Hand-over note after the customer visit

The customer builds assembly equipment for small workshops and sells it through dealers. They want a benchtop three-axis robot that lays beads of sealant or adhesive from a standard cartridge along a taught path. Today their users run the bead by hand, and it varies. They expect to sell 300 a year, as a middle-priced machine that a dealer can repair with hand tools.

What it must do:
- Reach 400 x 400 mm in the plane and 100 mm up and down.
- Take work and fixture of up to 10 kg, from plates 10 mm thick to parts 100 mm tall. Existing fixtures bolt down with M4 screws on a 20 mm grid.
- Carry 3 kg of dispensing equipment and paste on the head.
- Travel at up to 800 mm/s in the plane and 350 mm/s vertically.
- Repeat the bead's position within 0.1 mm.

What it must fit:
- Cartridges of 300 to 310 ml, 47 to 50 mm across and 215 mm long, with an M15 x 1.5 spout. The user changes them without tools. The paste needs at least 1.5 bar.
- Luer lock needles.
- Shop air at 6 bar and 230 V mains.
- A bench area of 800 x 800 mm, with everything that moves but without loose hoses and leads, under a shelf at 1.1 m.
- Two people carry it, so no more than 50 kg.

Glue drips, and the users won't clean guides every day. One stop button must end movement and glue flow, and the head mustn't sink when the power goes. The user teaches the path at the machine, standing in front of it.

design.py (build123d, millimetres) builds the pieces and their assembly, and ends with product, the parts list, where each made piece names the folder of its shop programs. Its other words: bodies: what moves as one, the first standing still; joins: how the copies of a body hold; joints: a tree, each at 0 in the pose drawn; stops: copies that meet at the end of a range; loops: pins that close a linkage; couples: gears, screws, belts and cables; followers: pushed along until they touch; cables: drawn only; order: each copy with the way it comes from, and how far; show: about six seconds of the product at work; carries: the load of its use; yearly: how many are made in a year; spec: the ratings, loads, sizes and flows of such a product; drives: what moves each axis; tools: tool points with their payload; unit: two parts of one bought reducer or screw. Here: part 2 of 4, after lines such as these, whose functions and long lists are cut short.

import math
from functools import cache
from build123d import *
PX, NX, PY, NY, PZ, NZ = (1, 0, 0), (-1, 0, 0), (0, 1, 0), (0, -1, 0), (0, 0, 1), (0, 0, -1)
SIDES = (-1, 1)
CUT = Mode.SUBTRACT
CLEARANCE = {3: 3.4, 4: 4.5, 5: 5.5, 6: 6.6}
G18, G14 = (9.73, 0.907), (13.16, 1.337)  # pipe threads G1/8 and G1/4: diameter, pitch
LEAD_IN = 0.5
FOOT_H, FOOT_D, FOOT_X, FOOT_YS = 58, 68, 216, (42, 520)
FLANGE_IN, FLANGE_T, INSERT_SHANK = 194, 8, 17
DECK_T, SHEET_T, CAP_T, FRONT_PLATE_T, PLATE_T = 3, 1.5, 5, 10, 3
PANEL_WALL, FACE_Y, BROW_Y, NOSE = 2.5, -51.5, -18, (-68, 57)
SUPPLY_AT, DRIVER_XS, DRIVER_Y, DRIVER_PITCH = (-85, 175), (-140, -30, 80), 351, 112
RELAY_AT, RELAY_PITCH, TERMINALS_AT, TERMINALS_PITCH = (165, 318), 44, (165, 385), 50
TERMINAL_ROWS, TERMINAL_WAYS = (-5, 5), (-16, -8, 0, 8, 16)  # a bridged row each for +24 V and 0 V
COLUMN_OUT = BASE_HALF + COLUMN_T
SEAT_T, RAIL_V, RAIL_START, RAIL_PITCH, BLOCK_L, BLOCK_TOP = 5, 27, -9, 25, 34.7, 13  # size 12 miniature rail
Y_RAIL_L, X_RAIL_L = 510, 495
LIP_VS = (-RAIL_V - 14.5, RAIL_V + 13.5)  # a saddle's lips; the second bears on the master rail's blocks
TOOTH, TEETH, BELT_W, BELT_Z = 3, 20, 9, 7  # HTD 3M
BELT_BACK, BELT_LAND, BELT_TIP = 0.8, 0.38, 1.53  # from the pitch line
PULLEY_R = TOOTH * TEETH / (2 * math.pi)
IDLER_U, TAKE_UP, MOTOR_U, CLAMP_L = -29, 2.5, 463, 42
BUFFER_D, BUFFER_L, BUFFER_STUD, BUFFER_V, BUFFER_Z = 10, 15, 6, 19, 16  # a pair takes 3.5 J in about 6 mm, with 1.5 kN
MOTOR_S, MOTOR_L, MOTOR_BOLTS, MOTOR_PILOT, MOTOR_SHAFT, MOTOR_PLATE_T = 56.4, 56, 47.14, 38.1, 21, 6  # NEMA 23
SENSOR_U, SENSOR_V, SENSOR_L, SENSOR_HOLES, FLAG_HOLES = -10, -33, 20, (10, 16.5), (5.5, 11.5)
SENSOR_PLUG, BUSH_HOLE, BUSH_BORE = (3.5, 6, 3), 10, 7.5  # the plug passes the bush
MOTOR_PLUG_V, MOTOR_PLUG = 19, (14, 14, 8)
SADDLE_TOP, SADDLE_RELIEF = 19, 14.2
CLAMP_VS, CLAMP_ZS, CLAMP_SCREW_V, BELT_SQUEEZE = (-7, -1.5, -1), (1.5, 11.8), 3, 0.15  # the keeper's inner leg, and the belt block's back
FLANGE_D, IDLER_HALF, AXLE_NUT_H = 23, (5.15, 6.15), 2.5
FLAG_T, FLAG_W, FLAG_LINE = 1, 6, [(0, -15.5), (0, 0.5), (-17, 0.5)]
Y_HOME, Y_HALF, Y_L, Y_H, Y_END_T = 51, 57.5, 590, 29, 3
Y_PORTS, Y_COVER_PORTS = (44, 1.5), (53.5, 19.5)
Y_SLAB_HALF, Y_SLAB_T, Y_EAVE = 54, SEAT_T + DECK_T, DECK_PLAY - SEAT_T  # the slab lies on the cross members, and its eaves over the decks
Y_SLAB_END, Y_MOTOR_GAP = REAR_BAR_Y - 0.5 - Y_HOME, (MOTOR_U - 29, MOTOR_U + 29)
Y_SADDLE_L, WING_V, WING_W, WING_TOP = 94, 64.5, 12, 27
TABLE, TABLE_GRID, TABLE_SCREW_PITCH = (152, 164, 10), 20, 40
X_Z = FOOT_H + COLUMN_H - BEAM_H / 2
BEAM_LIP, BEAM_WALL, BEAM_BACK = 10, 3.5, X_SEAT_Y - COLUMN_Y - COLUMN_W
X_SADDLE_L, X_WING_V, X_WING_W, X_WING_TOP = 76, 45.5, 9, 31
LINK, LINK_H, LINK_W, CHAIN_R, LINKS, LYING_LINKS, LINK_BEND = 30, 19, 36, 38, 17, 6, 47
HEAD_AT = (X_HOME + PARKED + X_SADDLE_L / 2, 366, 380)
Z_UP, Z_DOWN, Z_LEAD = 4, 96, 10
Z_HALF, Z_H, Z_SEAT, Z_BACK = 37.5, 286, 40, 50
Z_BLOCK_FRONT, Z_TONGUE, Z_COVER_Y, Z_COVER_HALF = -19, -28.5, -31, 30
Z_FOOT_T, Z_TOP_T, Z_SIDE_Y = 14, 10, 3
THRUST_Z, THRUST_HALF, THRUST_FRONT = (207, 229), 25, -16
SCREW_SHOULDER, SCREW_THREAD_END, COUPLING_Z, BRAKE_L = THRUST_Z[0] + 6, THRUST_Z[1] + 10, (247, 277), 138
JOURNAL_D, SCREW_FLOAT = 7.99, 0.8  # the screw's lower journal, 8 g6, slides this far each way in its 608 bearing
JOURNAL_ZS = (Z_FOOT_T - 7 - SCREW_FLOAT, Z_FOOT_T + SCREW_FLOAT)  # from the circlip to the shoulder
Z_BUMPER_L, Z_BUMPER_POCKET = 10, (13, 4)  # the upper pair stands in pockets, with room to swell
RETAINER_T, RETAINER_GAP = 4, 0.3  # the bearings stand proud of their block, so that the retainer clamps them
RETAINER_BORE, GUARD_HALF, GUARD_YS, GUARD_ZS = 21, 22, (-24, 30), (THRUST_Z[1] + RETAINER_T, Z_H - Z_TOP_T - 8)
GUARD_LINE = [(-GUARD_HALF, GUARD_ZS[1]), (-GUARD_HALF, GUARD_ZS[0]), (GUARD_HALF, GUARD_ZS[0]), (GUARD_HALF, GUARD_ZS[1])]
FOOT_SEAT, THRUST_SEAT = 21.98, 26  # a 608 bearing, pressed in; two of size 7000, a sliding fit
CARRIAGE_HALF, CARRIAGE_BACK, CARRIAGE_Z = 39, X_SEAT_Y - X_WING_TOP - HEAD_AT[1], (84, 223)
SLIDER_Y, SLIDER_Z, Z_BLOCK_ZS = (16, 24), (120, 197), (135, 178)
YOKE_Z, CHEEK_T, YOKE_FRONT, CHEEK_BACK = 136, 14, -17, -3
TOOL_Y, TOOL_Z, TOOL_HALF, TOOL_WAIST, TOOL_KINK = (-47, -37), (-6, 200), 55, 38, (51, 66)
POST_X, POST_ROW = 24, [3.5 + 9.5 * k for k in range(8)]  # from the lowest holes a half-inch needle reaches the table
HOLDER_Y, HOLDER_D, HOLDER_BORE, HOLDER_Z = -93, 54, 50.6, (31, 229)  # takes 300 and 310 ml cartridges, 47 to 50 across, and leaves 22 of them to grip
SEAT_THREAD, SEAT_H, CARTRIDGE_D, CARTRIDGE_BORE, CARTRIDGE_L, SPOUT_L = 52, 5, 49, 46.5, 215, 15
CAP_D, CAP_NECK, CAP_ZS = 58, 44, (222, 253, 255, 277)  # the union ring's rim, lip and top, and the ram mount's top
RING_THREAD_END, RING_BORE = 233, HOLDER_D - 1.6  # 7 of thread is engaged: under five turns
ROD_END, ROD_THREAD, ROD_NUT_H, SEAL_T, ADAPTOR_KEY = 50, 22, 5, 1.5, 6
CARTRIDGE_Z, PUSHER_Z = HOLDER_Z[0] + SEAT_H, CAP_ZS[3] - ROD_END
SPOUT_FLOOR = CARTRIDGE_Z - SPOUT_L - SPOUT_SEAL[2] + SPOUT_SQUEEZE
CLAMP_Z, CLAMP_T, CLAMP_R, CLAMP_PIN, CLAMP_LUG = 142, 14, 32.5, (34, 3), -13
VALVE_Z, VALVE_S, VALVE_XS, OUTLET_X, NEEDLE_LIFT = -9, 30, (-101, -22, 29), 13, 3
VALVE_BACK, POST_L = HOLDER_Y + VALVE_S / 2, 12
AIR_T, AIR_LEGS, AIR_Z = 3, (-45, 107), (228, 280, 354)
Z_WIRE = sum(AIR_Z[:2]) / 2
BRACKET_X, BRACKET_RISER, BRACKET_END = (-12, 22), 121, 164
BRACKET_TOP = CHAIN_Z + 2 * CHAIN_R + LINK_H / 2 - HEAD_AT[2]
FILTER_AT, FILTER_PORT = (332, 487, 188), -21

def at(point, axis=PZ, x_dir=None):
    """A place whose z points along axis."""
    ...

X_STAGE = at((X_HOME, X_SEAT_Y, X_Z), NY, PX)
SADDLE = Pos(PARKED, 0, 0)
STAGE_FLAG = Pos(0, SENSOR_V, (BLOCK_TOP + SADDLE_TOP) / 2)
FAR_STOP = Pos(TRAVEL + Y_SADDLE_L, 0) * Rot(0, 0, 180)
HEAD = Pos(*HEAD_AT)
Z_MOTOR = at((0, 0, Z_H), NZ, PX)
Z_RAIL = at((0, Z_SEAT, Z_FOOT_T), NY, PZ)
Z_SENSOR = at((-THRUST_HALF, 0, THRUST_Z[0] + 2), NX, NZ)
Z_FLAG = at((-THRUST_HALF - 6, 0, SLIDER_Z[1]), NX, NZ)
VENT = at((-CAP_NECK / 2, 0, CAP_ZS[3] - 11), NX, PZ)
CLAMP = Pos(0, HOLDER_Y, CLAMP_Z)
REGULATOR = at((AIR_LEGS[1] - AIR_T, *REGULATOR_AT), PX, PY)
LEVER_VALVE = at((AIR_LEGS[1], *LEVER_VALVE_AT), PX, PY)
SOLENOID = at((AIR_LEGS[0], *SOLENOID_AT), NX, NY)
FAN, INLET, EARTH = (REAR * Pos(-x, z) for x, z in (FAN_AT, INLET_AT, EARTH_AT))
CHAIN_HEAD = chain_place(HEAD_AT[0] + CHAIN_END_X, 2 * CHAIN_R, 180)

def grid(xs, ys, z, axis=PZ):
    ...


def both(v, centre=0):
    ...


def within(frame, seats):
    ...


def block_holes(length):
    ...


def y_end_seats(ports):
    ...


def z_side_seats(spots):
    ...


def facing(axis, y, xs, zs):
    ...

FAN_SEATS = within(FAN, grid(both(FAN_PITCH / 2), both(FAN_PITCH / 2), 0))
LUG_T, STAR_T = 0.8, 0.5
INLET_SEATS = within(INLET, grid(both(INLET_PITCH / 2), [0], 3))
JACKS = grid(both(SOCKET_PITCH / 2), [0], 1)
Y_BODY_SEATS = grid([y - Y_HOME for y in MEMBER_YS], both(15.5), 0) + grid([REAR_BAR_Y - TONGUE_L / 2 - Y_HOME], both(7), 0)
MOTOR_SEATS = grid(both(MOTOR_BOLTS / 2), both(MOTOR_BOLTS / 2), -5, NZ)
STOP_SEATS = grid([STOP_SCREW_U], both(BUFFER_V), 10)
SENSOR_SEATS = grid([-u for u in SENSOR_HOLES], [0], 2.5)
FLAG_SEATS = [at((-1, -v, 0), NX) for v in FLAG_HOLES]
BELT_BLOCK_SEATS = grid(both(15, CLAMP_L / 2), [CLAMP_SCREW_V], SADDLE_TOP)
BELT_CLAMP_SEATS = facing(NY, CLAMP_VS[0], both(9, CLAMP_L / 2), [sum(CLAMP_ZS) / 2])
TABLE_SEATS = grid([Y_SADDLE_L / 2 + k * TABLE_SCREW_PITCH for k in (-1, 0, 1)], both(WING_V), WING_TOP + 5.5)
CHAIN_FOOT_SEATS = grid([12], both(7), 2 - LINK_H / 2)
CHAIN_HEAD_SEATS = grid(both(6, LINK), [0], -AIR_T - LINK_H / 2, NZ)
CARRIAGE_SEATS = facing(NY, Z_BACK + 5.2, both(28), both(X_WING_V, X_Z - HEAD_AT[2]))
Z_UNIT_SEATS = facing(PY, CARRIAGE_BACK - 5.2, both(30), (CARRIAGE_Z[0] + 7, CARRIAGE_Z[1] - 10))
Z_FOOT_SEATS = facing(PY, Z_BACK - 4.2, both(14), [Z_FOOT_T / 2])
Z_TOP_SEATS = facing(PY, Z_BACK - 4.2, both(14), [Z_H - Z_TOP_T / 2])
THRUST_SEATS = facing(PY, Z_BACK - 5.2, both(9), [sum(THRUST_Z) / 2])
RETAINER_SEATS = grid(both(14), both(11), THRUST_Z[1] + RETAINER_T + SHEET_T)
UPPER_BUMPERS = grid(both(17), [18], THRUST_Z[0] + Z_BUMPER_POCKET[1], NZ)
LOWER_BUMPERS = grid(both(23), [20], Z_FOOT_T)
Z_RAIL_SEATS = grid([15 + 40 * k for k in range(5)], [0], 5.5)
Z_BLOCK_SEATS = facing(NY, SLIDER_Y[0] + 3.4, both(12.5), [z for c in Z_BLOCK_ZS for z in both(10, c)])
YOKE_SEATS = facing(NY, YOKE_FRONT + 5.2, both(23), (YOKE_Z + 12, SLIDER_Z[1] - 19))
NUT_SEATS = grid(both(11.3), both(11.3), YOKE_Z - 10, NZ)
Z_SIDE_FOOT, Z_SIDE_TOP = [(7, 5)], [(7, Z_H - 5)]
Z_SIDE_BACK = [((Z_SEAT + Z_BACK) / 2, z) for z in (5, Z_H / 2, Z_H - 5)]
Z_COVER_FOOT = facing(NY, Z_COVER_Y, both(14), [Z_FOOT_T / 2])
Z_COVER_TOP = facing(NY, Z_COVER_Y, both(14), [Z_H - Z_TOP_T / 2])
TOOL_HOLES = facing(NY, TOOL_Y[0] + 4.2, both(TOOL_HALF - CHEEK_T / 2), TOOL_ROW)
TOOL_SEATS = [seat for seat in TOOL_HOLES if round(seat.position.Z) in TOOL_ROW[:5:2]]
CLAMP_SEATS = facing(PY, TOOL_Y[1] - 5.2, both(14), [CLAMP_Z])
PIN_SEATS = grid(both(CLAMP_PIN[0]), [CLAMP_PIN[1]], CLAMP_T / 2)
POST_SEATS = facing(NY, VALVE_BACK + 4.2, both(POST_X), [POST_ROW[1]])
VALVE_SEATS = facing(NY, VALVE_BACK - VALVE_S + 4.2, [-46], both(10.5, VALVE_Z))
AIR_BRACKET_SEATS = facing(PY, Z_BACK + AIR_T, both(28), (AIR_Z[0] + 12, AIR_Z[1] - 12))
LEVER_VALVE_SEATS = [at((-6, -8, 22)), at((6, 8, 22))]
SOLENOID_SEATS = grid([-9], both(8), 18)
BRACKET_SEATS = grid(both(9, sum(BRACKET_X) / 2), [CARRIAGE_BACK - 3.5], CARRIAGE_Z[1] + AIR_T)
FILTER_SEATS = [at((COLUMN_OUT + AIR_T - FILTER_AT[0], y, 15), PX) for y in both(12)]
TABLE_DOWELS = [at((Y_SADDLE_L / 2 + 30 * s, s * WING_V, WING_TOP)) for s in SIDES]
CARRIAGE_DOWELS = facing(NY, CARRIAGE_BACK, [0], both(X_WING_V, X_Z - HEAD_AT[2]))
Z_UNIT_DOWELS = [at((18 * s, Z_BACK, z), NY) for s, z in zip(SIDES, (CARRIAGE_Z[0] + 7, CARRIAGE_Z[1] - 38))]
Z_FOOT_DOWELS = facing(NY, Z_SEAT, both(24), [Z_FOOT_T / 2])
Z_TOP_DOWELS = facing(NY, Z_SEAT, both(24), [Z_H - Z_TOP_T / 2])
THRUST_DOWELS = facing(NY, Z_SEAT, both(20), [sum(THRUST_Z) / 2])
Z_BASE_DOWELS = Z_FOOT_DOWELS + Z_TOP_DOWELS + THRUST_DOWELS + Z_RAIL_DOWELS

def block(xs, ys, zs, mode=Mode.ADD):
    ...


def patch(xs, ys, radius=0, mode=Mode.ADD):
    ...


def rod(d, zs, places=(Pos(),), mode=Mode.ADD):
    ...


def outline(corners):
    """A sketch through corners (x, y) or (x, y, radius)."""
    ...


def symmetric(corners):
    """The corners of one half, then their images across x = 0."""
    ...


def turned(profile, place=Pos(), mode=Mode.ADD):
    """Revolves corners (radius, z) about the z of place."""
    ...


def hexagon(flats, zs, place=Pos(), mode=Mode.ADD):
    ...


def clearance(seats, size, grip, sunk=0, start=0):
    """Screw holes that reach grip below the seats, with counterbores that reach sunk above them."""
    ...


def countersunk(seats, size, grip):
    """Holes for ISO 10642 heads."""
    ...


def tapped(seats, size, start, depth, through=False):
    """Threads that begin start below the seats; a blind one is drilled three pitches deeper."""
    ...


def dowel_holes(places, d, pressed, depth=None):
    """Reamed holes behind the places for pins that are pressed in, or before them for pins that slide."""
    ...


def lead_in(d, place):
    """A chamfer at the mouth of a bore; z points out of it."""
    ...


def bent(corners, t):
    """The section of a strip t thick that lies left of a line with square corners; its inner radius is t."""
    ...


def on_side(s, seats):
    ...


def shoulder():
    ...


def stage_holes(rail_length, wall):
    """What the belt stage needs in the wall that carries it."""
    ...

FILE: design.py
def make_belt_block():
    """Hangs under the saddle inside the belt's loop; its ribs mesh with the belt's two ends."""
    face = PULLEY_R - BELT_LAND + BELT_SQUEEZE
    with BuildPart() as jaw:
        block((0, CLAMP_L), (CLAMP_VS[2], face), CLAMP_ZS)
        with BuildSketch():
            with Locations((CLAMP_L / 2, face)), GridLocations(TOOTH, 1, CLAMP_L // TOOTH - 1, 1):
                Rectangle(1.9, 2 * (BELT_TIP - BELT_LAND + BELT_SQUEEZE))
        extrude(amount=SADDLE_RELIEF, mode=CUT)
        tapped(BELT_BLOCK_SEATS, 3, SADDLE_TOP - CLAMP_ZS[1], CLAMP_ZS[1] - CLAMP_ZS[0], through=True)
    return jaw.part


def make_belt_keeper():
    """A channel over belt and block: two set screws in one leg push the block across, and squeeze the belt against the other."""
    back, (outside, inside, _) = PULLEY_R + BELT_BACK, CLAMP_VS
    with BuildPart() as keeper:
        block((0, CLAMP_L), (outside, back + 2.8), (CLAMP_ZS[0], SADDLE_RELIEF))
        block((0, CLAMP_L), (inside, back), CLAMP_ZS, CUT)
        clearance(BELT_BLOCK_SEATS, 3, SADDLE_TOP - CLAMP_ZS[1])
        tapped(BELT_CLAMP_SEATS, 4, 0, inside - outside, through=True)
    return keeper.part


def make_flag():
    with BuildPart() as flag:
        extrude(bent(FLAG_LINE, FLAG_T), FLAG_W / 2, both=True)
        block((FLAG_LINE[2][0], -4), both(FLAG_T), (-FLAG_W / 2, -1.2), CUT)  # passes over the sensor's screw
        clearance(FLAG_SEATS, 3, FLAG_T)
    return flag.part


def saddle_holes(length):
    clearance(block_holes(length), 3, 2.8, sunk=SADDLE_TOP - BLOCK_TOP - 2.8)
    countersunk(BELT_BLOCK_SEATS, 3, SADDLE_TOP - SADDLE_RELIEF)
    tapped(within(STAGE_FLAG, FLAG_SEATS), 3, FLAG_T, 5)


def saddle_section(side):
    """side gives the corners of one half, from its lip outward."""
    left, right = ([(13.5, SADDLE_RELIEF), (13.5, BLOCK_TOP), (abs(lip), BLOCK_TOP), *side(abs(lip))] for lip in LIP_VS)
    return Plane.YZ * outline([*right, *[(-v, z) for v, z in reversed(left)]])


def make_y_saddle():
    """Its necks pass under the cover's skirts; its wings carry the table above the cover."""
    inner, outer = both(WING_W / 2, WING_V)
    section = saddle_section(lambda lip: [(lip, 6.5), (inner, 6.5), (inner, 2), (outer - 1.5, 2), (outer, 3.5), (outer, WING_TOP), (inner, WING_TOP), (inner, 11.3), (49, 11.3), (49, SADDLE_TOP)])
    with BuildPart() as saddle:
        extrude(section, Y_SADDLE_L)
        saddle_holes(Y_SADDLE_L)
        tapped(TABLE_SEATS, 4, 5.5, 10)
        dowel_holes(TABLE_DOWELS, 4, True)
    return saddle.part


def make_x_saddle():
    """Its wings reach round the beam's cover to the carriage plate."""
    inner, outer = both(X_WING_W / 2, X_WING_V)
    section = saddle_section(lambda lip: [(lip, BEAM_LIP + 1), (outer, BEAM_LIP + 1), (outer, X_WING_TOP), (inner, X_WING_TOP), (inner, SADDLE_TOP)])
    head = (X_STAGE * SADDLE).inverse() * HEAD
    with BuildPart() as saddle:
        extrude(section, X_SADDLE_L)
        saddle_holes(X_SADDLE_L)
        tapped(within(head, CARRIAGE_SEATS), 5, CARRIAGE_BACK - Z_BACK - 5.2, 10)
        dowel_holes(within(head, CARRIAGE_DOWELS), 4, True)
    return saddle.part


# ---- Y module
def y_body_section():
    with BuildSketch() as section:
        v = Y_PORTS[0]
        add(outline(symmetric([(Y_SLAB_HALF, -Y_SLAB_T), (Y_SLAB_HALF, Y_EAVE), (Y_HALF, Y_EAVE), (Y_HALF, 5.5), (Y_HALF - 3, 5.5), (Y_HALF - 3, 0), (v + 3.2, 0), (v + 3.2, 5, 2),
                               (v - 3, 5, 3.5), (v - 3, 0)])))  # the screw rib's inner side clears the guide blocks
        shoulder()
    return section.sketch


def make_y_body():
    with BuildPart() as body:
        extrude(Plane.YZ.offset(Y_END_T - Y_HOME) * y_body_section(), Y_L - 2 * Y_END_T)
        block(Y_MOTOR_GAP, both(Y_HALF), (-Y_SLAB_T, -SEAT_T), CUT)  # seats the motor plate
        block((Y_SLAB_END, Y_L), both(Y_HALF), (-Y_SLAB_T, Y_EAVE), CUT)  # passes over the rear bar
        stage_holes(Y_RAIL_L, Y_SLAB_T)
        tapped(within(FAR_STOP, STOP_SEATS), 5, 10, Y_SLAB_T, through=True)
        countersunk(Y_BODY_SEATS, 4, Y_SLAB_T)
        tapped(y_end_seats(Y_PORTS), 3, Y_END_T, 8)
    return body.part


def y_cover_section():
    top = Y_H - SEAT_T
    return outline(symmetric([(Y_HALF, top, 0.8), (Y_HALF, 12), (Y_HALF - 3, 12), (Y_HALF - 3, 15.5), (Y_HALF - 7.5, 16.5, 1), (Y_HALF - 7.5, top - 2)]))


def make_y_cover():
    with BuildPart() as cover:
        extrude(Plane.YZ.offset(Y_END_T - Y_HOME) * y_cover_section(), Y_L - 2 * Y_END_T)
        tapped(y_end_seats(Y_COVER_PORTS), 3, Y_END_T, 8)
    return cover.part


def make_y_end_plate():
    with BuildPart() as plate:
        with BuildSketch(Plane.YZ.offset(-Y_HOME)):
            patch(both(Y_HALF), (Y_EAVE, Y_H - SEAT_T), 0.8)
        extrude(amount=Y_END_T)
        clearance(y_end_seats(Y_PORTS)[:2] + y_end_seats(Y_COVER_PORTS)[:2], 3, Y_END_T)
    return plate.part


def make_table():
    top, centre = WING_TOP + TABLE[2], Y_SADDLE_L / 2
    holes = [at((centre + TABLE_GRID * i, TABLE_GRID * j, top)) for i in range(-3, 4) for j in range(-3, 4)]
    holes = [h for h in holes if all((h.position - s.position).length > 10 for s in TABLE_SEATS)]  # none where the counterbores would cut them
    with BuildPart() as table:
        with BuildSketch(Plane.XY.offset(WING_TOP)):
            with Locations((centre, 0)):
                Rectangle(*TABLE[:2])
            chamfer(vertices(), 2)
        extrude(amount=TABLE[2])
        tapped(holes, 4, 0, TABLE[2], through=True)  # M4 fixture grid
        tapped(grid((centre + 54, centre + 70), both(77), top), 3, 0, TABLE[2], through=True)
        clearance(TABLE_SEATS, 4, 5.5, sunk=TABLE[2] - 5.5)
        dowel_holes(TABLE_DOWELS, 4, False, 7.2)
    return table.part


# ---- Z unit
def make_carriage_plate():
    with BuildPart() as plate:
        block(both(CARRIAGE_HALF), (Z_BACK, CARRIAGE_BACK), CARRIAGE_Z)
        clearance(CARRIAGE_SEATS + Z_UNIT_SEATS, 5, CARRIAGE_BACK - Z_BACK - 5.2, sunk=5.2)
        tapped(BRACKET_SEATS, 3, AIR_T, 9)
        tapped([at((s * CARRIAGE_HALF, (Z_BACK + CARRIAGE_BACK) / 2, z), (s, 0, 0)) for s in SIDES for z in both(X_WING_V, X_Z - HEAD_AT[2])], 3, 0, 3.5)  # for cable clips
        dowel_holes(CARRIAGE_DOWELS, 4, False, CARRIAGE_BACK - Z_BACK)
        dowel_holes(Z_UNIT_DOWELS, 4, True, CARRIAGE_BACK - Z_BACK)
    return plate.part


def make_z_base():
    thick = Z_BACK - Z_SEAT
    with BuildPart() as plate:
        block(both(Z_HALF), (Z_SEAT, Z_BACK), (0, Z_H))
        tapped(within(Z_RAIL, Z_RAIL_SEATS), 3, 5.5, thick, through=True)
        tapped(Z_UNIT_SEATS, 5, CARRIAGE_BACK - Z_BACK - 5.2, thick, through=True)
        tapped(AIR_BRACKET_SEATS, 4, AIR_T, thick, through=True)
        clearance(Z_FOOT_SEATS + Z_TOP_SEATS, 4, thick - 4.2, sunk=4.2)
        clearance(THRUST_SEATS, 5, thick - 5.2, sunk=5.2)
        tapped(z_side_seats(Z_SIDE_BACK), 3, SHEET_T, 6)
        dowel_holes(Z_BASE_DOWELS, 4, True, thick)
        dowel_holes(Z_UNIT_DOWELS, 4, False, thick)
        rod(BUSH_HOLE, (Z_SEAT, Z_BACK), [at((0, 0, Z_WIRE), PY)], CUT)  # for the sensor's lead
    return plate.part


def z_end_outline():
    tongue = Z_COVER_HALF - 2.5
    return outline(symmetric([(Z_HALF, Z_SEAT), (Z_HALF, Z_BLOCK_FRONT), (tongue, Z_BLOCK_FRONT, 2), (tongue, Z_TONGUE + 2), (tongue - 2, Z_TONGUE)]))


def make_z_foot():
    """Holds the screw's lower bearing, a 608, in which its journal floats, and the slide's lower bumpers."""
    with BuildPart() as foot:
        extrude(z_end_outline(), Z_FOOT_T)
        rod(FOOT_SEAT, (Z_FOOT_T - 7, Z_FOOT_T), mode=CUT)
        rod(18, (0, Z_FOOT_T), mode=CUT)
        lead_in(FOOT_SEAT, at((0, 0, Z_FOOT_T)))
        tapped(Z_FOOT_SEATS, 4, Z_BACK - Z_SEAT - 4.2, 12)
        dowel_holes(Z_FOOT_DOWELS, 4, False)
        rod(6.5, (0, YOKE_Z), NUT_SEATS, CUT)  # a key reaches the ball nut's screws, which are tightened last, at the top of the stroke
        tapped(z_side_seats(Z_SIDE_FOOT), 3, SHEET_T, 6)
        tapped(Z_COVER_FOOT, 3, Z_TONGUE - Z_COVER_Y, 7)
        tapped(LOWER_BUMPERS, 4, 0, BUFFER_STUD + 1.5)
    return foot.part


def make_z_top():
    with BuildPart() as top:
        extrude(Plane.XY.offset(Z_H) * z_end_outline(), -Z_TOP_T)
        rod(MOTOR_PILOT + 0.1, (Z_H - Z_TOP_T, Z_H), mode=CUT)
        lead_in(MOTOR_PILOT + 0.1, at((0, 0, Z_H)))
        tapped(within(Z_MOTOR, MOTOR_SEATS), 4, 5, Z_TOP_T, through=True)
        tapped(Z_TOP_SEATS, 4, Z_BACK - Z_SEAT - 4.2, 12)
        dowel_holes(Z_TOP_DOWELS, 4, False)
        tapped(z_side_seats(Z_SIDE_TOP), 3, SHEET_T, 6)
        tapped(Z_COVER_TOP, 3, Z_TONGUE - Z_COVER_Y, 7)
    return top.part


def make_thrust_block():
    """Holds the screw's pair of angular contact bearings, and the slide's upper bumpers."""
    top = THRUST_Z[1] - RETAINER_GAP
    with BuildPart() as housing:
        block(both(THRUST_HALF), (THRUST_FRONT, Z_SEAT), (THRUST_Z[0], top))
        rod(THRUST_SEAT, (SCREW_SHOULDER, THRUST_Z[1]), mode=CUT)
        rod(21, (THRUST_Z[0], SCREW_SHOULDER), mode=CUT)
        lead_in(THRUST_SEAT, at((0, 0, top)))
        tapped(THRUST_SEATS, 5, Z_BACK - Z_SEAT - 5.2, 13)
        dowel_holes(THRUST_DOWELS, 4, False)
        tapped(RETAINER_SEATS, 3, RETAINER_SEATS[0].position.Z - top, 7.5)
        tapped(within(Z_SENSOR, SENSOR_SEATS), 3, 2.5, 6.5)
        rod(Z_BUMPER_POCKET[0], (0, Z_BUMPER_POCKET[1]), UPPER_BUMPERS, CUT)
        tapped(UPPER_BUMPERS, 4, 0, BUFFER_STUD + 1.5)
    return housing.part


def make_bearing_retainer():
    with BuildPart() as plate:
        with BuildSketch(Plane.XY.offset(THRUST_Z[1])):
            RectangleRounded(38, -2 * THRUST_FRONT, 3)
            Circle(RETAINER_BORE / 2, mode=CUT)
        extrude(amount=RETAINER_T)
        clearance(RETAINER_SEATS, 3, RETAINER_T, start=SHEET_T)
    return plate.part


def make_coupling_guard():
    """A channel whose walls stand behind the side slots and keep fingers off the coupling."""
    with BuildPart() as guard:
        extrude(Plane.XZ.offset(-GUARD_YS[1]) * bent(GUARD_LINE, SHEET_T), GUARD_YS[1] - GUARD_YS[0])
        rod(RETAINER_BORE, (GUARD_ZS[0], GUARD_ZS[0] + SHEET_T), mode=CUT)
        clearance(RETAINER_SEATS, 3, SHEET_T)
    return guard.part


def z_cover_section():
    half, inside = Z_COVER_HALF, Z_COVER_HALF - 2.2
    return outline(symmetric([(half - 3, Z_COVER_Y), (half, Z_COVER_Y + 3), (half, Z_BLOCK_FRONT - 2.2), (inside, Z_BLOCK_FRONT - 2.2), (inside, Z_TONGUE + 1.5), (inside - 1.5, Z_TONGUE)]))


def make_z_cover():
    with BuildPart() as cover:
        extrude(z_cover_section(), Z_H)
        clearance(Z_COVER_FOOT + Z_COVER_TOP, 3, Z_TONGUE - Z_COVER_Y)
    return cover.part


def make_z_side_cover():
    with BuildPart() as cover:
        block((Z_HALF, Z_HALF + SHEET_T), (Z_SIDE_Y, Z_BACK), (0, Z_H))
        clearance(on_side(1, z_side_seats(Z_SIDE_FOOT + Z_SIDE_TOP + Z_SIDE_BACK)), 3, SHEET_T)
    return cover.part


def make_slider():
    with BuildPart() as plate:
        block(both(30), SLIDER_Y, SLIDER_Z)
        clearance(Z_BLOCK_SEATS, 3, SLIDER_Y[1] - SLIDER_Y[0] - 3.4, sunk=3.4)
        tapped(YOKE_SEATS, 5, SLIDER_Y[0] - YOKE_FRONT - 5.2, SLIDER_Y[1] - SLIDER_Y[0], through=True)
    return plate.part


def make_yoke():
    """Holds the ball nut, which finds its own place in a loose pocket; its cheeks reach round the front cover to the tool plate."""
    cheek, waist = TOOL_HALF - CHEEK_T, Z_HALF - 1
    shape = symmetric([(waist, SLIDER_Y[0]), (waist, CHEEK_BACK), (TOOL_HALF, CHEEK_BACK), (TOOL_HALF, TOOL_Y[1]), (cheek, TOOL_Y[1]), (cheek, YOKE_FRONT)])
    with BuildPart() as yoke:
        extrude(Plane.XY.offset(YOKE_Z) * outline(shape), SLIDER_Z[1] - YOKE_Z)
        rod(24.5, (YOKE_Z, YOKE_Z + 32), mode=CUT)
        rod(14, (YOKE_Z, SLIDER_Z[1]), mode=CUT)
        lead_in(24.5, at((0, 0, YOKE_Z), NZ))
        tapped(NUT_SEATS, 4, 10, 8)
        clearance(YOKE_SEATS, 5, SLIDER_Y[0] - YOKE_FRONT - 5.2, sunk=5.2)
        tapped(TOOL_SEATS, 4, TOOL_Y[1] - TOOL_Y[0] - 4.2, 12)
        tapped(within(Z_FLAG, FLAG_SEATS), 3, FLAG_T, 6)
    return yoke.part

def make_tool_plate():
    thick, front = TOOL_Y[1] - TOOL_Y[0], TOOL_Y[0]
    shape = symmetric([(TOOL_WAIST, TOOL_Z[0]), (TOOL_WAIST, TOOL_KINK[0], 7), (TOOL_HALF, TOOL_KINK[1]), (TOOL_HALF, TOOL_Z[1])])
    with BuildPart() as plate:
        extrude(Plane.XZ.offset(-front) * outline(shape), thick, dir=PY)
        clearance(TOOL_HOLES, 4, thick - 4.2, sunk=4.2)
        tapped(facing(NY, front, (-25, 0, 25), [85 + 19 * k for k in range(6)]), 4, 0, thick, through=True)  # for other tools
        tapped(facing(NY, front, both(POST_X), POST_ROW), 4, 0, thick, through=True)
        clearance(CLAMP_SEATS, 5, thick - 5.2, sunk=5.2)
    return plate.part


# ---- Cartridge head
def make_clamp_base():
    back, (pin_x, pin_y) = TOOL_Y[0] - HOLDER_Y, CLAMP_PIN
    with BuildPart() as jaw:
        with BuildSketch():
            add(outline(symmetric([(pin_x + 5, pin_y - 5, 4), (pin_x + 5, back)])))
            Circle(HOLDER_D / 2, mode=CUT)
            patch(both(HOLDER_D / 2), (-10, 0), mode=CUT)
        extrude(amount=CLAMP_T / 2, both=True)
        block(both(pin_x + 6), (-10, pin_y + 5.5), both(2.6), CUT)  # forks for the strap's tongue and the swing bolt
        rod(4.1, (-CLAMP_T, 0), PIN_SEATS, CUT)
        tapped(within(CLAMP.inverse(), CLAMP_SEATS), 5, TOOL_Y[1] - TOOL_Y[0] - 5.2, 13)
    return jaw.part


def make_clamp_strap():
    pin_x, pin_y = CLAMP_PIN
    with BuildPart() as strap:
        with BuildSketch():
            Circle(CLAMP_R)
            patch((pin_x - 5.5, 50), (-50, CLAMP_LUG), 2, CUT)
            patch((0, pin_x + 5), (CLAMP_LUG, -4))
            add(outline([(-pin_x - 4.5, pin_y + 4.5, 4), (-pin_x - 4.5, -6, 4), (-20, -24), (-20, pin_y + 4.5)]))
            patch((-pin_x + 4.5, 50), (-4, 50), mode=CUT)
            patch((-50, 0), (pin_y + 4.5, 50), mode=CUT)
            Circle(HOLDER_D / 2, mode=CUT)
        extrude(amount=CLAMP_T / 2, both=True)
        for s in SIDES:  # the tongue
            block((-50, 0), (-4, 50), (s * 2.5, s * CLAMP_T), CUT)
        block((pin_x - 2.5, 50), (CLAMP_LUG, 0), both(2.25), CUT)  # the swing bolt drops in here
        rod(4.1, (-CLAMP_T, 0), PIN_SEATS[:1], CUT)
    return strap.part


def thumb_nut_profile():
    return [(2, 0), (3.7, 0), (4, 0.3), (4, 3), (5, 4), (5, 18.5), (4.5, 19), (2, 19)]


def make_thumb_nut():
    with BuildPart() as nut:
        turned(thumb_nut_profile())
    return nut.part


def holder_tube_profile():
    (low, high), inside, outside = HOLDER_Z, HOLDER_BORE / 2, HOLDER_D / 2
    return [(SEAT_THREAD / 2, low), (outside - 0.3, low), (outside, low + 0.3), (outside, high - 0.7), (outside - 0.7, high), (inside + LEAD_IN, high), (inside, high - 3 * LEAD_IN),
            (inside, low + SEAT_H), (SEAT_THREAD / 2, low + SEAT_H)]


def make_holder_tube():
    with BuildPart() as tube:
        turned(holder_tube_profile())
    return tube.part


def holder_seat_profile():
    low, r = HOLDER_Z[0], SEAT_THREAD / 2
    return [(7.75, low), (r - 0.7, low), (r, low + 0.7), (r, low + SEAT_H - 0.7), (r - 0.7, low + SEAT_H), (7.75, low + SEAT_H)]


def make_holder_seat():
    """Screws into the tube's foot and takes the ram's thrust from the cartridge's shoulder."""
    with BuildPart() as seat:
        turned(holder_seat_profile())
        rod(4.1, (0, SEAT_H), grid(both(17), [0], HOLDER_Z[0]), CUT)  # for a pin spanner
    return seat.part


def union_ring_profile():
    rim, lip, top, _ = CAP_ZS
    outside, eye = CAP_D / 2, CAP_NECK / 2 + 0.15
    return [(HOLDER_D / 2, rim), (outside - 0.5, rim), (outside, rim + 0.5), (outside, top - 0.5), (outside - 0.5, top), (eye, top), (eye, lip), (RING_BORE / 2, lip),
            (RING_BORE / 2, RING_THREAD_END), (HOLDER_D / 2, RING_THREAD_END)]


def make_union_ring():
    """Turns on the ram mount's flange and draws it onto the cartridge's rim; the ram and its tubes stand still."""
    with BuildPart() as ring:
        turned(union_ring_profile())
    return ring.part


def ram_mount_profile():
    (_, lip, _, top), low, flange, neck = CAP_ZS, CARTRIDGE_Z + CARTRIDGE_L, RING_BORE / 2 - 0.15, CAP_NECK / 2
    return [(13, low), (flange - 0.5, low), (flange, low + 0.5), (flange, lip), (neck, lip), (neck, top - 0.5), (neck - 0.5, top), (13, top)]


def make_ram_mount():
    with BuildPart() as mount:
        turned(ram_mount_profile())
        tapped([VENT], 5, 0, 4)
        rod(2.5, (CARTRIDGE_Z + CARTRIDGE_L, VENT.position.Z), [Pos(-17, 0)], CUT)  # vents the room behind the pusher
    return mount.part


def pusher_profile():
    low, high = PUSHER_Z, PUSHER_Z + ROD_THREAD - ROD_NUT_H
    return [(5, low), (20, low), (21, low + 1), (21, low + 8), (10, low + 8), (10, high - 0.5), (9.5, high), (5, high)]


def make_pusher():
    with BuildPart() as disc:
        turned(pusher_profile())
    return disc.part


def adaptor_profile():
    low, high, nose, bore = VALVE_Z + VALVE_S / 2 + SEAL_T, HOLDER_Z[0], G14[0] / 2, ADAPTOR_KEY / 2
    return [(bore, low - 9.5), (nose - 0.9, low - 9.5), (nose, low - 8.6), (nose, low - 2.2), (nose - 1, low - 2.2), (nose - 1, low), (11.2, low), (11.5, low + 0.3), (11.5, high - 0.3), (11.2, high),
            (7.5, high), (7.5, SPOUT_FLOOR), (bore, SPOUT_FLOOR)]


def make_adaptor():
    """G1/4 into the valve, on a copper ring; M15 x 1.5 for the cartridge's spout, which seals on a rubber washer in the thread's relief."""
    with BuildPart() as adaptor:
        turned(adaptor_profile())
        hexagon(ADAPTOR_KEY, (VALVE_Z, HOLDER_Z[0]), mode=CUT)  # for a hexagon key
    return adaptor.part


def post_profile():
    return [(CLEARANCE[4] / 2, 0), (5.7, 0), (6, 0.3), (6, POST_L - 0.3), (5.7, POST_L), (CLEARANCE[4] / 2, POST_L)]


def make_post():
    with BuildPart() as post:
        turned(post_profile())
    return post.part


def make_valve_bracket():
    back = TOOL_Y[0] - POST_L
    with BuildPart() as bracket:
        block((-55, 31), (VALVE_BACK, back), (VALVE_Z - 18, 18))
        clearance(POST_SEATS, 4, back - VALVE_BACK - 4.2, sunk=4.2)
        tapped(VALVE_SEATS, 4, VALVE_S - 4.2, 11)
    return bracket.part


# ---- Sheet brackets
AIR_BRACKET_LINE = [(AIR_LEGS[1], 5), (AIR_LEGS[1], Z_BACK + AIR_T), (AIR_LEGS[0], Z_BACK + AIR_T), (AIR_LEGS[0], 5)]
CHAIN_BRACKET_LINE = [(Z_BACK + 0.5, CARRIAGE_Z[1]), (BRACKET_RISER, CARRIAGE_Z[1]), (BRACKET_RISER, BRACKET_TOP), (BRACKET_END, BRACKET_TOP)]
FILTER_BRACKET_LINE = [(COLUMN_OUT - FILTER_AT[0], 21), (COLUMN_OUT - FILTER_AT[0], 0), (20, 0)]


def make_air_bracket():
    right, (low, web, high), back = AIR_LEGS[1], AIR_Z, Z_BACK + AIR_T
    with BuildPart() as bracket:
        extrude(Plane.XY.offset(low) * bent(AIR_BRACKET_LINE, AIR_T), web - low)
        extrude(Plane.YZ.offset(right) * outline([(-9, low, 12), (Z_BACK - 4, low), (Z_BACK - 4, high, 3), (-9, high, 3)]), -AIR_T)
        rod(28.5, (0, AIR_T), [REGULATOR], CUT)
        clearance(AIR_BRACKET_SEATS, 4, AIR_T)
        rod(BUSH_HOLE, (Z_BACK, back), [at((0, 0, Z_WIRE), PY)], CUT)
        tapped(within(LEVER_VALVE, LEVER_VALVE_SEATS), 3, 22, AIR_T, through=True)
        tapped(within(SOLENOID, SOLENOID_SEATS), 3, 18, AIR_T, through=True)
    return bracket.part


def make_chain_bracket():
    with BuildPart() as bracket:
        extrude(Plane.YZ.offset(BRACKET_X[0]) * bent(CHAIN_BRACKET_LINE, AIR_T), BRACKET_X[1] - BRACKET_X[0])
        clearance(BRACKET_SEATS, 3, AIR_T)
        clearance(within(HEAD.inverse() * CHAIN_HEAD, CHAIN_HEAD_SEATS), 3, AIR_T)
    return bracket.part


def make_filter_bracket():
    with BuildPart() as bracket:
        extrude(Plane.XZ * bent(FILTER_BRACKET_LINE, AIR_T), 20, both=True)
        rod(28.5, (0, AIR_T), mode=CUT)
        clearance(FILTER_SEATS, 4, AIR_T)
    return bracket.part


# ---- Bought: fasteners and bearings
SCREW_KINDS = {"Socket screw": "ISO4762", "Button screw": "ISO7380", "Pan screw": "ISO7045", "Sunk screw": "ISO10642", "Set screw": "ISO4026"}


@cache
def make_screw(kind, d, length):
    r, tip = d / 2, 0.12 * d
    shank = [(0, -length), (r - tip, -length), (r, tip - length)]
    if kind == "Socket screw":
        head, top, key = {3: 2.75, 4: 3.5, 5: 4.25, 6: 5}[d], d, max(d - 1, 2.5)
        profile = [(r, 0), (head, 0), (head, 0.9 * top), (0.9 * head, top)]
    elif kind == "Button screw":
        head, top, key = 0.95 * d, 0.55 * d, 0.5 * d + 0.5
        profile = [(r, 0), (head, 0), (head, 0.15 * top), (0.8 * head, 0.65 * top), (0.45 * head, top)]
    elif kind == "Pan screw":
        head, top, key = *{3: (2.8, 2.4), 4: (4, 3.1)}[d], 0
        profile = [(r, 0), (head, 0), (head, 0.45 * top), (0.85 * head, 0.8 * top), (0.58 * head, top)]
    elif kind == "Sunk screw":
        top, key, profile = 0, 0.5 * d + 0.5, [(r, -0.62 * d), (1.12 * d, 0)]
    else:
        top, key, profile = 0, 0.5 * d, [(r, 0)]
    with BuildPart() as screw:
        turned(shank + profile + [(0, top)])
        if key:
            hexagon(key, (top - 0.4 * d, top), mode=CUT)
        else:
            block(both(0.5 * d), both(0.1 * d), (top - 0.4 * d, top), CUT)
            block(both(0.1 * d), both(0.5 * d), (top - 0.4 * d, top), CUT)
    return screw.part


def make_nut(d, flats, height):
    with BuildPart() as nut:
        hexagon(flats, (0, height))
        rod(d, (0, height), mode=CUT)
    return nut.part


def make_lock_nut():
    """M4, with a nylon insert."""
    with BuildPart() as nut:
        hexagon(7, (0, 3.2))
        rod(6.6, (3.2, 5))
        rod(4, (0, 5), mode=CUT)
    return nut.part


def make_pin(d, length):
    with BuildPart() as pin:
        rod(d, (0, length))
        chamfer(edges().filter_by(GeomType.CIRCLE), 0.1 * d)
    return pin.part


def make_ring(bore, outside, width):
    with BuildPart() as ring:
        rod(outside, (0, width))
        rod(bore, (0, width), mode=CUT)
    return ring.part


def make_lobed_ring(bore, outside, width):
    with BuildPart() as ring:
        with BuildSketch():
            Circle(outside / 2)
            Circle(bore / 2, mode=CUT)
            with PolarLocations(outside / 2 + 3, 10):
                Circle(4, mode=CUT)
        extrude(amount=width)
    return ring.part


def make_star_washer():
    """DIN 6798 A for M4, its teeth pressed flat."""
    with BuildPart() as washer:
        with BuildSketch():
            Circle(4)
            Circle(2.15, mode=CUT)
            with PolarLocations(4, 11):
                Rectangle(1.6, 0.5, mode=CUT)
        extrude(amount=STAR_T)
    return washer.part


def make_buffer(length):
    with BuildPart() as buffer:
        turned([(0, -BUFFER_STUD), (2, -BUFFER_STUD), (2, 0), (BUFFER_D / 2, 0), (BUFFER_D / 2, length, 1), (0, length)])
    return buffer.part


def make_bearing(bore, outside, width):
    """The inner ring, and the outer with its seals."""
    land = round(bore + 0.32 * (outside - bore), 1)
    with BuildPart() as outer:
        r, rim = land / 2 + 0.1, outside / 2 - 0.16 * (outside - bore)
        turned([(r, 0.3), (rim, 0.3), (rim, 0), (outside / 2, 0), (outside / 2, width), (rim, width), (rim, width - 0.3), (r, width - 0.3)])
    return make_ring(bore, land, width), outer.part


def make_circlip(groove, outside, t):
    with BuildPart() as clip:
        rod(outside, (0, t))
        rod(groove, (0, t), mode=CUT)
        block((0, outside), both(0.5), (0, t), CUT)
    return clip.part


def make_bush(hole, bore, length):
    """Lines a hole that cables pass."""
    with BuildPart() as bush:
        turned([(bore / 2, -length), (hole / 2 - 0.4, -length), (hole / 2 + 0.15, 1 - length), (hole / 2 + 0.15, 0), (hole / 2 + 1.5, 0), (hole / 2 + 1.5, 1), (bore / 2, 1)])
    return bush.part


def make_edging(width, height, radius, wall, lip):
    """A rubber strip round an opening in a wall that lies about z = 0."""
    with BuildPart() as strip:
        with BuildSketch():
            RectangleRounded(width, height, radius)
        extrude(amount=wall / 2, both=True)
        if lip:
            with BuildSketch(Plane.XY.offset(wall / 2), Plane.XY.offset(-wall / 2 - 1)):
                RectangleRounded(width + 2 * lip, height + 2 * lip, radius + lip)
            extrude(amount=1)
        with BuildSketch():
            RectangleRounded(width - 2, height - 2, radius - 1)
        extrude(amount=wall, both=True, mode=CUT)
    return strip.part


def make_standoff(flats, height, stud):
    """Male-female, M3."""
    with BuildPart() as post:
        hexagon(flats, (0, height))
        rod(3, (-stud, 0))
        rod(3, (height - min(5, height - 1), height), mode=CUT)
    return post.part


def make_foot_insert():
    with BuildPart() as insert:
        rod(21, (0, 8.5))
        rod(INSERT_SHANK + 0.08, (-3, 0))
        rod(12, (-3, 8.5), mode=CUT)
    return insert.part


def make_foot_pad():
    with BuildPart() as pad:
        turned([(0, -FOOT_H), (FOOT_D / 2, -FOOT_H, 2), (FOOT_D / 2, 14 - FOOT_H, 3), (20, 33 - FOOT_H, 3), (0, 33 - FOOT_H)])
    return pad.part


def make_foot_stud():
    with BuildPart() as stud:
        hexagon(19, (33 - FOOT_H, 41 - FOOT_H))
        rod(12, (33 - FOOT_H, 20))
    return stud.part


# ---- Bought: guides and drives
RAILS = {12: dict(h=8, top=13, gap=3, w=27, length=BLOCK_L, holes=(15, 20), deep=4, pitch=RAIL_PITCH, end=5),
         15: dict(h=10, top=16, gap=4, w=32, length=42.1, holes=(20, 25), deep=4, pitch=40, end=15)}


def rail_section(size, play=0):
    w, h = size / 2 + play, RAILS[size]["h"]
    return Plane.YZ * outline(symmetric([(w, 0), (w, 0.45 * h), (w - 1, 0.58 * h), (w - 1, 0.68 * h), (w, 0.8 * h), (w, h + play)]))


def make_rail(size, length):
    data = RAILS[size]
    seats = grid(range(data["end"], length, data["pitch"]), [0], data["h"] - 4.5)
    with BuildPart() as rail:
        extrude(rail_section(size), length)
        rod(3.5, (-data["h"], 0), seats, CUT)
        rod(6, (0, 4.5), seats, CUT)
    return rail.part


def guide_holes(size):
    data = RAILS[size]
    return grid(both(data["holes"][0] / 2), both(data["holes"][1] / 2), data["top"])


def make_guide_block(size):
    data = RAILS[size]
    with BuildPart() as carriage:
        block(both(0.315 * data["length"]), both(data["w"] / 2), (data["gap"], data["top"]))
        block(both(data["length"] / 2), both(data["w"] / 2 - 0.4), (data["gap"], data["top"] - 0.5))
        extrude(rail_section(size, 0.05), data["length"], both=True, mode=CUT)
        rod(3, (-data["deep"], 0), guide_holes(size), CUT)
    return carriage.part


ROTOR_D, ROTOR_Z = 30, (-38, -14)


def make_motor(length, seams):
    with BuildPart() as motor:
        with BuildSketch():
            Rectangle(MOTOR_S, MOTOR_S)
            chamfer(vertices(), 2.5)
        extrude(amount=-length)
        with BuildSketch(Plane.XY.offset(-5)):  # the corners are cut back for the screws
            with GridLocations(MOTOR_S, MOTOR_S, 2, 2):
                RectangleRounded(19, 19, 4.8)
        extrude(amount=-length, mode=CUT)
        with BuildSketch(*[Plane.XY.offset(-z) for z in seams]):
            Rectangle(MOTOR_S, MOTOR_S)
            Rectangle(MOTOR_S - 1.2, MOTOR_S - 1.2, mode=CUT)
        extrude(amount=0.8, mode=CUT)
        rod(MOTOR_PILOT, (0, 1.6))
        rod(5.1, (-5, 0), MOTOR_SEATS, CUT)
        rod(8.06, (-46, 2), mode=CUT)
        rod(ROTOR_D + 0.4, (ROTOR_Z[0] - 1, ROTOR_Z[1] + 1), mode=CUT)
    return motor.part


def make_motor_plug():
    with BuildPart() as plug:
        block(both(MOTOR_PLUG[0] / 2), both(MOTOR_PLUG[1] / 2, MOTOR_PLUG_V), (-MOTOR_L - MOTOR_PLUG[2], -MOTOR_L))
    return plug.part


BRAKE_PLUG = (-12, 6), (-39, -29), (-BRAKE_L, 16 - BRAKE_L)


def make_braked_motor():
    with BuildPart() as motor:
        add(make_motor(BRAKE_L, (12, 48, 62, 96, 126)))
        block(both(12), (-MOTOR_S / 2, -8), (-BRAKE_L - 5, -BRAKE_L))  # the leads' hood
        block(BRAKE_PLUG[0], (BRAKE_PLUG[1][0], -8), (-BRAKE_L - 5, -BRAKE_L))  # its socket
    return motor.part


def make_braked_motor_plug():
    with BuildPart() as plug:
        block(*BRAKE_PLUG)
    return plug.part


def make_motor_shaft():
    with BuildPart() as shaft:
        rod(8, (-45.9, MOTOR_SHAFT))
        rod(ROTOR_D, ROTOR_Z)
        block(both(4), (3.5, 4), (MOTOR_SHAFT - 15, MOTOR_SHAFT), CUT)
    return shaft.part


PULLEY_SCREWS = [at((0, 6.5, -10), PY), at((7, 0, -10), PX)]


def toothed_wheel(u, outer):
    """The teeth and flanges of a wheel that stands at u, turned to mesh with the belt."""
    inner = IDLER_HALF[0]
    with BuildPart() as wheel:
        with BuildSketch():
            Circle(PULLEY_R - BELT_LAND)
            with PolarLocations(PULLEY_R - BELT_LAND, TEETH, start_angle=90 + 360 / TEETH * (u % TOOTH) / TOOTH):
                RectangleRounded(2.6, 2.1, 0.6, mode=CUT)
        extrude(amount=inner, both=True)
        for s in SIDES:
            rod(FLANGE_D, (s * inner, s * outer))
    return wheel.part


def make_pulley():
    with BuildPart() as pulley:
        add(toothed_wheel(MOTOR_U, IDLER_HALF[0] + 1.2))
        rod(14, (-13.85, -IDLER_HALF[0]))
        rod(8, (-14, 7), mode=CUT)
        rod(3, (-4, 1), PULLEY_SCREWS, CUT)
    return pulley.part


def make_idler():
    with BuildPart() as idler:
        add(toothed_wheel(IDLER_U, IDLER_HALF[1]))
        rod(7.7, both(5), mode=CUT)
        for s in SIDES:
            rod(13, (s * 5, s * IDLER_HALF[1]), mode=CUT)
    return idler.part


def make_belt():
    """Round the pulley and the idler; its ends butt in the clamp."""
    span, arc = MOTOR_U - IDLER_U, math.pi * PULLEY_R

    def point(s, out):
        s, r = s % (2 * (span + arc)), PULLEY_R + out
        side, s = (1, s) if s < span + arc else (-1, s - span - arc)
        turn = max(s - span, 0) / PULLEY_R
        return (IDLER_U + MOTOR_U) / 2 + side * (min(s, span) - span / 2 + r * math.sin(turn)), side * r * math.cos(turn)
    tooth = ((-0.95, -BELT_LAND), (-0.45, -BELT_TIP + 0.03), (0.45, -BELT_TIP + 0.03), (0.95, -BELT_LAND))
    with BuildPart() as belt:
        with BuildSketch(Plane.XY.offset(BELT_Z)):
            with Locations(((IDLER_U + MOTOR_U) / 2, 0)):
                SlotCenterToCenter(span, 2 * (PULLEY_R + BELT_BACK))
            Polygon(*[point(-IDLER_U + TOOTH * k + s, out) for k in range(2 * span // TOOTH + TEETH) for s, out in tooth][::-1], align=None, mode=CUT)
        extrude(amount=BELT_W / 2, both=True)
    return belt.part


def make_ball_screw():
    grooves = [corner for z in range(Z_FOOT_T + 3, SCREW_SHOULDER - 3, Z_LEAD // 2) for corner in ((6, z), (5.1, z + 1.25), (6, z + 2.5))]
    r, (clip, step) = JOURNAL_D / 2, JOURNAL_ZS
    with BuildPart() as screw:
        turned([(0, clip - 2), (r, clip - 2), (r, clip - 0.9), (3.8, clip - 0.9), (3.8, clip), (r, clip), (r, step), (6, step), *grooves,
                (6, SCREW_SHOULDER), (5, SCREW_SHOULDER), (5, SCREW_THREAD_END), (4, SCREW_THREAD_END), (4, 260), (0, 260)])
        block(both(4), (-4, -3.5), (COUPLING_Z[0], 260), CUT)
    return screw.part


def make_ball_nut():
    with BuildPart() as nut:
        with BuildSketch(Plane.XY.offset(YOKE_Z)):
            Circle(20)
            Rectangle(40, 30, mode=Mode.INTERSECT)
        extrude(amount=-10)
        rod(24, (YOKE_Z, YOKE_Z + 30))
        rod(12.05, (YOKE_Z - 10, YOKE_Z + 30), mode=CUT)
        clearance(NUT_SEATS, 4, 10)
    return nut.part


COUPLING_SCREWS = [at((0, -9.5, z), NY) for z in (COUPLING_Z[0] + 5, COUPLING_Z[1] - 5)]


def make_coupling():
    with BuildPart() as coupling:
        rod(20, COUPLING_Z)
        for z in (-3, 0, 3):
            block(both(10), (-10, 3) if z else (-3, 10), both(0.3, sum(COUPLING_Z) / 2 + z), CUT)
        rod(8, COUPLING_Z, mode=CUT)
        rod(4, (-7, 1), COUPLING_SCREWS, CUT)
    return coupling.part


def make_sensor():
    """Slotted photo sensor; the flag comes in along -x."""
    with BuildPart() as sensor:
        block((-SENSOR_L, 0), both(6.7), (0, 2.5))
        for s in SIDES:
            block((-6, 0), (s * 2.5, s * 6.7), (0, 10.5))
        clearance(SENSOR_SEATS, 3, 2.5)
    return sensor.part


def make_sensor_plug():
    with BuildPart() as plug:
        block((-SENSOR_L - SENSOR_PLUG[0], -SENSOR_L), both(SENSOR_PLUG[1] / 2), (0, SENSOR_PLUG[2]))
    return plug.part


def chain_sides(outer, inner):
    """Side plates of the drag chain: outer ones with eyes at x = 0, inner ones with pins at the next pivot."""
    half = LINK_W / 2
    for s in SIDES:
        across = at((0, 0, 0), (0, s, 0))
        block((0, 20) if outer else (0, 19), (s * (half - 2.4), s * half), both(LINK_H / 2))
        block((10.5, 19), (s * (half - 5), s * half), both(LINK_H / 2))
        if outer:
            rod(LINK_H, (half - 2.4, half), [across])
            rod(6, (half - 3, half), [across], CUT)
        if inner:
            block((10.5, LINK), (s * (half - 5), s * (half - 2.6)), both(LINK_H / 2))
            rod(LINK_H, (half - 5, half - 2.6), [Pos(LINK, 0) * across])
            rod(5.8, (half - 3, half - 0.2), [Pos(LINK, 0) * across])


def make_chain_link():
    with BuildPart() as link:
        chain_sides(True, True)
        block((5, 25), both(LINK_W / 2 - 5), (LINK_H / 2 - 1.5, LINK_H / 2))
        block((6, 24), both(LINK_W / 2 - 5), (-LINK_H / 2, 1.5 - LINK_H / 2))
        block((0, 10.5), both(LINK_W / 2 - 2.4), (0, LINK_H), CUT)
        block((0, 10.5), both(LINK_W / 2 - 2.4), (-LINK_H, 0), CUT)
    return link.part


def make_chain_foot():
    with BuildPart() as end:
        chain_sides(False, True)
        block((0, 19), both(LINK_W / 2), (-LINK_H / 2 - 0.2, 2 - LINK_H / 2))
        clearance(CHAIN_FOOT_SEATS, 3, 2.2)
    return end.part


def make_chain_head():
    with BuildPart() as end:
        chain_sides(True, False)
        block((19, LINK + 10), both(LINK_W / 2), (-LINK_H / 2, 2 - LINK_H / 2))
        block((10.5, 19), both(LINK_W / 2 - 2.4), both(LINK_H / 2), CUT)
        clearance(CHAIN_HEAD_SEATS, 3, 2, start=AIR_T)
    return end.part


# ---- Bought: controls and electrics
def tabs(spots, zs, width=2.8):
    for x, y in spots:
        block(both(0.4, x), both(width / 2, y), zs)


def make_button():
    with BuildPart() as button:
        turned([(0, -30), (8.5, -30), (8.5, -16), (9.5, -16), (9.5, 0), (11, 0), (11, 0.8), (9.6, 2), (7.6, 2), (7.6, 1), (7.2, 1), (7.2, 2.3), (0, 2.3)])
        tabs([(x, 0) for x in both(4.75)], (-37, -30))
    return button.part


def make_stop_body():
    with BuildPart() as body:
        turned([(0, -34), (7.5, -34), (7.5, -14), (8, -14), (8, 0), (23.5, 0), (23.5, 3), (21.5, 4), (20, 24), (18, 24), (17, 5), (8, 5), (8, 14), (0, 14)])
        extrude(Plane.YZ * outline([(15.5, 0), (30, 0), (30, 16)]), 25, both=True, mode=CUT)  # clears the panel's chin
        for s in SIDES:  # the guard is low between its lower arc and its top finger
            extrude(Plane.YZ.offset(s * 4) * outline([(-11, 24), (-3, 13), (25, 13), (25, 24)]), 20, dir=(s, 0, 0), mode=CUT)
        tabs([(x, 0) for x in both(4)], (-41, -34))
    return body.part


def make_stop_head():
    with BuildPart() as head:
        turned([(0, 14), (15, 14), (15, 26, 3), (0, 28)])
    return head.part


def make_rocker_body():
    with BuildPart() as body:
        block(both(15.5), both(12.5), (0, 2.2))
        with BuildSketch():
            RectangleRounded(28.3, 21.8, 1.5)
        extrude(amount=-17)
        for s in SIDES:  # snap barbs
            extrude(Plane.XZ * outline([(s * 14, -PANEL_WALL), (s * 14.7, -PANEL_WALL), (s * 14, -9)]), 5, both=True)
            block((s * 12.2, s * 13.2), both(6), (-12, 0), CUT)
        tabs([(x, y) for x in (0, 10) for y in both(5.5)], (-26, -17), 6.3)
    return body.part


def make_rocker():
    with BuildPart() as rocker:
        extrude(Plane.XZ * outline([(-11, 2.2), (11, 2.2), (11, 3.2), (0, 4), (-11, 7)]), 8.5, both=True)
    return rocker.part


def d_shell(grow=0):
    return outline(symmetric([(8.4 + grow, 4.1 + grow, 1.5), (7.2 + grow, -4.1 - grow, 1.5)]))


def make_socket():
    with BuildPart() as socket:
        block(both(15.4), both(6.3), (0, 1))
        extrude(d_shell(), 7)
        extrude(d_shell(), -9)
        clearance(JACKS, 3, 1)
    return socket.part


def make_plug():
    """A moulded D-sub plug; z = 0 is its socket's panel."""
    with BuildPart() as plug:
        extrude(Plane.XZ * outline(symmetric([(16.5, 6), (16.5, 17, 2), (8.5, 19), (8.5, 30), (5.5, 36)])), 7.5, both=True)
        extrude(Plane.XY.offset(2) * d_shell(0.8), 4)
        turned([(0, 30), (5.5, 30), (4.2, 48), (0, 48)])
        rod(6, (16, 32), JACKS)
        rod(3, (1.7, 5), JACKS)
        extrude(d_shell(), 7, mode=CUT)
    return plug.part


PENDANT_H, PENDANT_SOCKET = 26, at((0, 0, 13), NY, PX)


def make_pendant():
    shape = outline(symmetric([(42, 0, 14), (44, 95, 60), (63, 135, 20), (63, 222, 20)]))
    with BuildPart() as case:
        extrude(shape, PENDANT_H)
        fillet(edges().group_by(Axis.Z)[0] + edges().group_by(Axis.Z)[-1], 4)
        with BuildSketch(Plane.XY.offset(PENDANT_H / 2)):  # the seam between its halves
            add(shape)
            offset(shape, -0.6, mode=CUT)
            patch(both(18), (-1, 2), mode=CUT)
        extrude(amount=0.3, both=True, mode=CUT)
        with BuildSketch(Plane(PENDANT_SOCKET)):  # the rim of the socket's recess
            RectangleRounded(38, 17.5, 2)
            RectangleRounded(35, 15, 1, mode=CUT)
        extrude(amount=-1, mode=CUT)
        block(both(51), (148, 206), (PENDANT_H - 1, PENDANT_H), CUT)
        block(both(33), (14, 132), (PENDANT_H - 1, PENDANT_H), CUT)
        extrude(PENDANT_SOCKET * d_shell(), 7)
        rod(7, (-1, 0), within(PENDANT_SOCKET, JACKS))
        rod(3, (-8.5, 0), within(PENDANT_SOCKET, JACKS), CUT)
    return case.part


def make_pendant_screen():
    with BuildPart() as screen:
        block(both(51), (148, 206), (PENDANT_H - 1, PENDANT_H - 0.2))
    return screen.part


def make_pendant_keypad():
    with BuildPart() as pad:
        block(both(33), (14, 132), (PENDANT_H - 1, PENDANT_H - 0.3))
        with BuildSketch(Plane.XY.offset(PENDANT_H - 0.3)):
            with Locations((0, 73)), GridLocations(15.5, 14, 4, 8):
                Rectangle(12, 10)
        extrude(amount=0.9)
    return pad.part


def make_inlet():
    with BuildPart() as inlet:
        extrude(outline([(25, -4), (25, 4), (15.5, 18), (-15.5, 18), (-25, 4), (-25, -4), (-15.5, -18), (15.5, -18)]), 3)
        with BuildSketch():
            RectangleRounded(27.2, 31.7, 2)
        extrude(amount=-24)
        block(both(12), (-3, 13), (-14, 3), CUT)
        block(both(11), (-14, -6), (2.5, 3), CUT)
        tabs([(-7, 3), (7, 3), (0, 8)], (-32, -2), 4)
        countersunk(within(INLET.inverse(), INLET_SEATS), 3, 3)
    return inlet.part


def make_fan():
    with BuildPart() as fan:
        with BuildSketch():
            RectangleRounded(60, 60, 4)
            Circle(28.5, mode=CUT)
        extrude(amount=-25)
        block(both(29), both(1.5), (-3, 0))
        rod(31, (-23, 0))
        with PolarLocations(21, 7), Locations(Pos(0, 0, -13) * Rot(40, 0, 0)):
            Box(13, 19, 1)
        rod(4.3, (-25, 0), within(FAN.inverse(), FAN_SEATS), CUT)
    return fan.part


SUPPLY_TERMINALS = [(100, 9.5 * k, 16) for k in range(-4, 5)]  # L, N, earth, three of 0 V, three of +24 V


def make_supply():
    with BuildPart() as supply:
        block(both(107.5), both(57.5), (0, 30))
        block((92, 107.5), both(57.5), (14, 30), CUT)
        rod(6, (-2, 0), [Pos(*t) for t in SUPPLY_TERMINALS])
        with BuildSketch(Plane.XY.offset(30)):
            with Locations((-8, 0)), GridLocations(12, 50, 15, 2):
                Rectangle(4, 38)
        extrude(amount=-1, mode=CUT)
        rod(4, (0, 5.5), grid(both(75), both(25), 0), CUT)
    return supply.part


def make_driver():
    with BuildPart() as driver:
        block(both(37.75), both(59), (0, 3))
        block(both(37.75), both(51), (0, 34))
        with BuildSketch(Plane.XY.offset(34)):
            with GridLocations(8, 1, 8, 1):
                Rectangle(4, 96)
        extrude(amount=-5, mode=CUT)
        clearance(grid([0], both(DRIVER_PITCH / 2), 3), 3, 3)
    return driver.part


def make_driver_plugs():
    """Keyed plugs for power and motor, and for step and direction."""
    with BuildPart() as plugs:
        for ys in ((-44, -12), (14, 44)):
            block((37.75, 48), ys, (8, 22))
        block((37.75, 38.5), both(44), (8, 22))
    return plugs.part


def make_relay():
    with BuildPart() as relay:
        block(both(8), both(RELAY_PITCH / 2 + 4), (0, 3))
        block(both(14), both(16), (0, 28))
        tabs([(x, y) for x in both(8) for y in both(8)], (28, 36), 6.3)
        clearance(grid([0], both(RELAY_PITCH / 2), 3), 3, 3)
    return relay.part


def make_terminals():
    with BuildPart() as strip:
        block(both(10), both(TERMINALS_PITCH / 2 + 5), (0, 3))
        block(both(10), both(20), (0, 14))
        rod(5, (12, 14), grid(TERMINAL_ROWS, TERMINAL_WAYS, 0), CUT)
        clearance(grid([0], both(TERMINALS_PITCH / 2), 3), 3, 3)
    return strip.part


def make_ring_terminal():
    with BuildPart() as lug:
        rod(8, (0, LUG_T))
        block(both(2), (0, 14), (0, LUG_T))
        block(both(2), (7, 14), (0, 3.5))
        rod(4.3, (0, LUG_T), mode=CUT)
    return lug.part


# ---- Bought: air and paste
PORT_DEPTH = 5
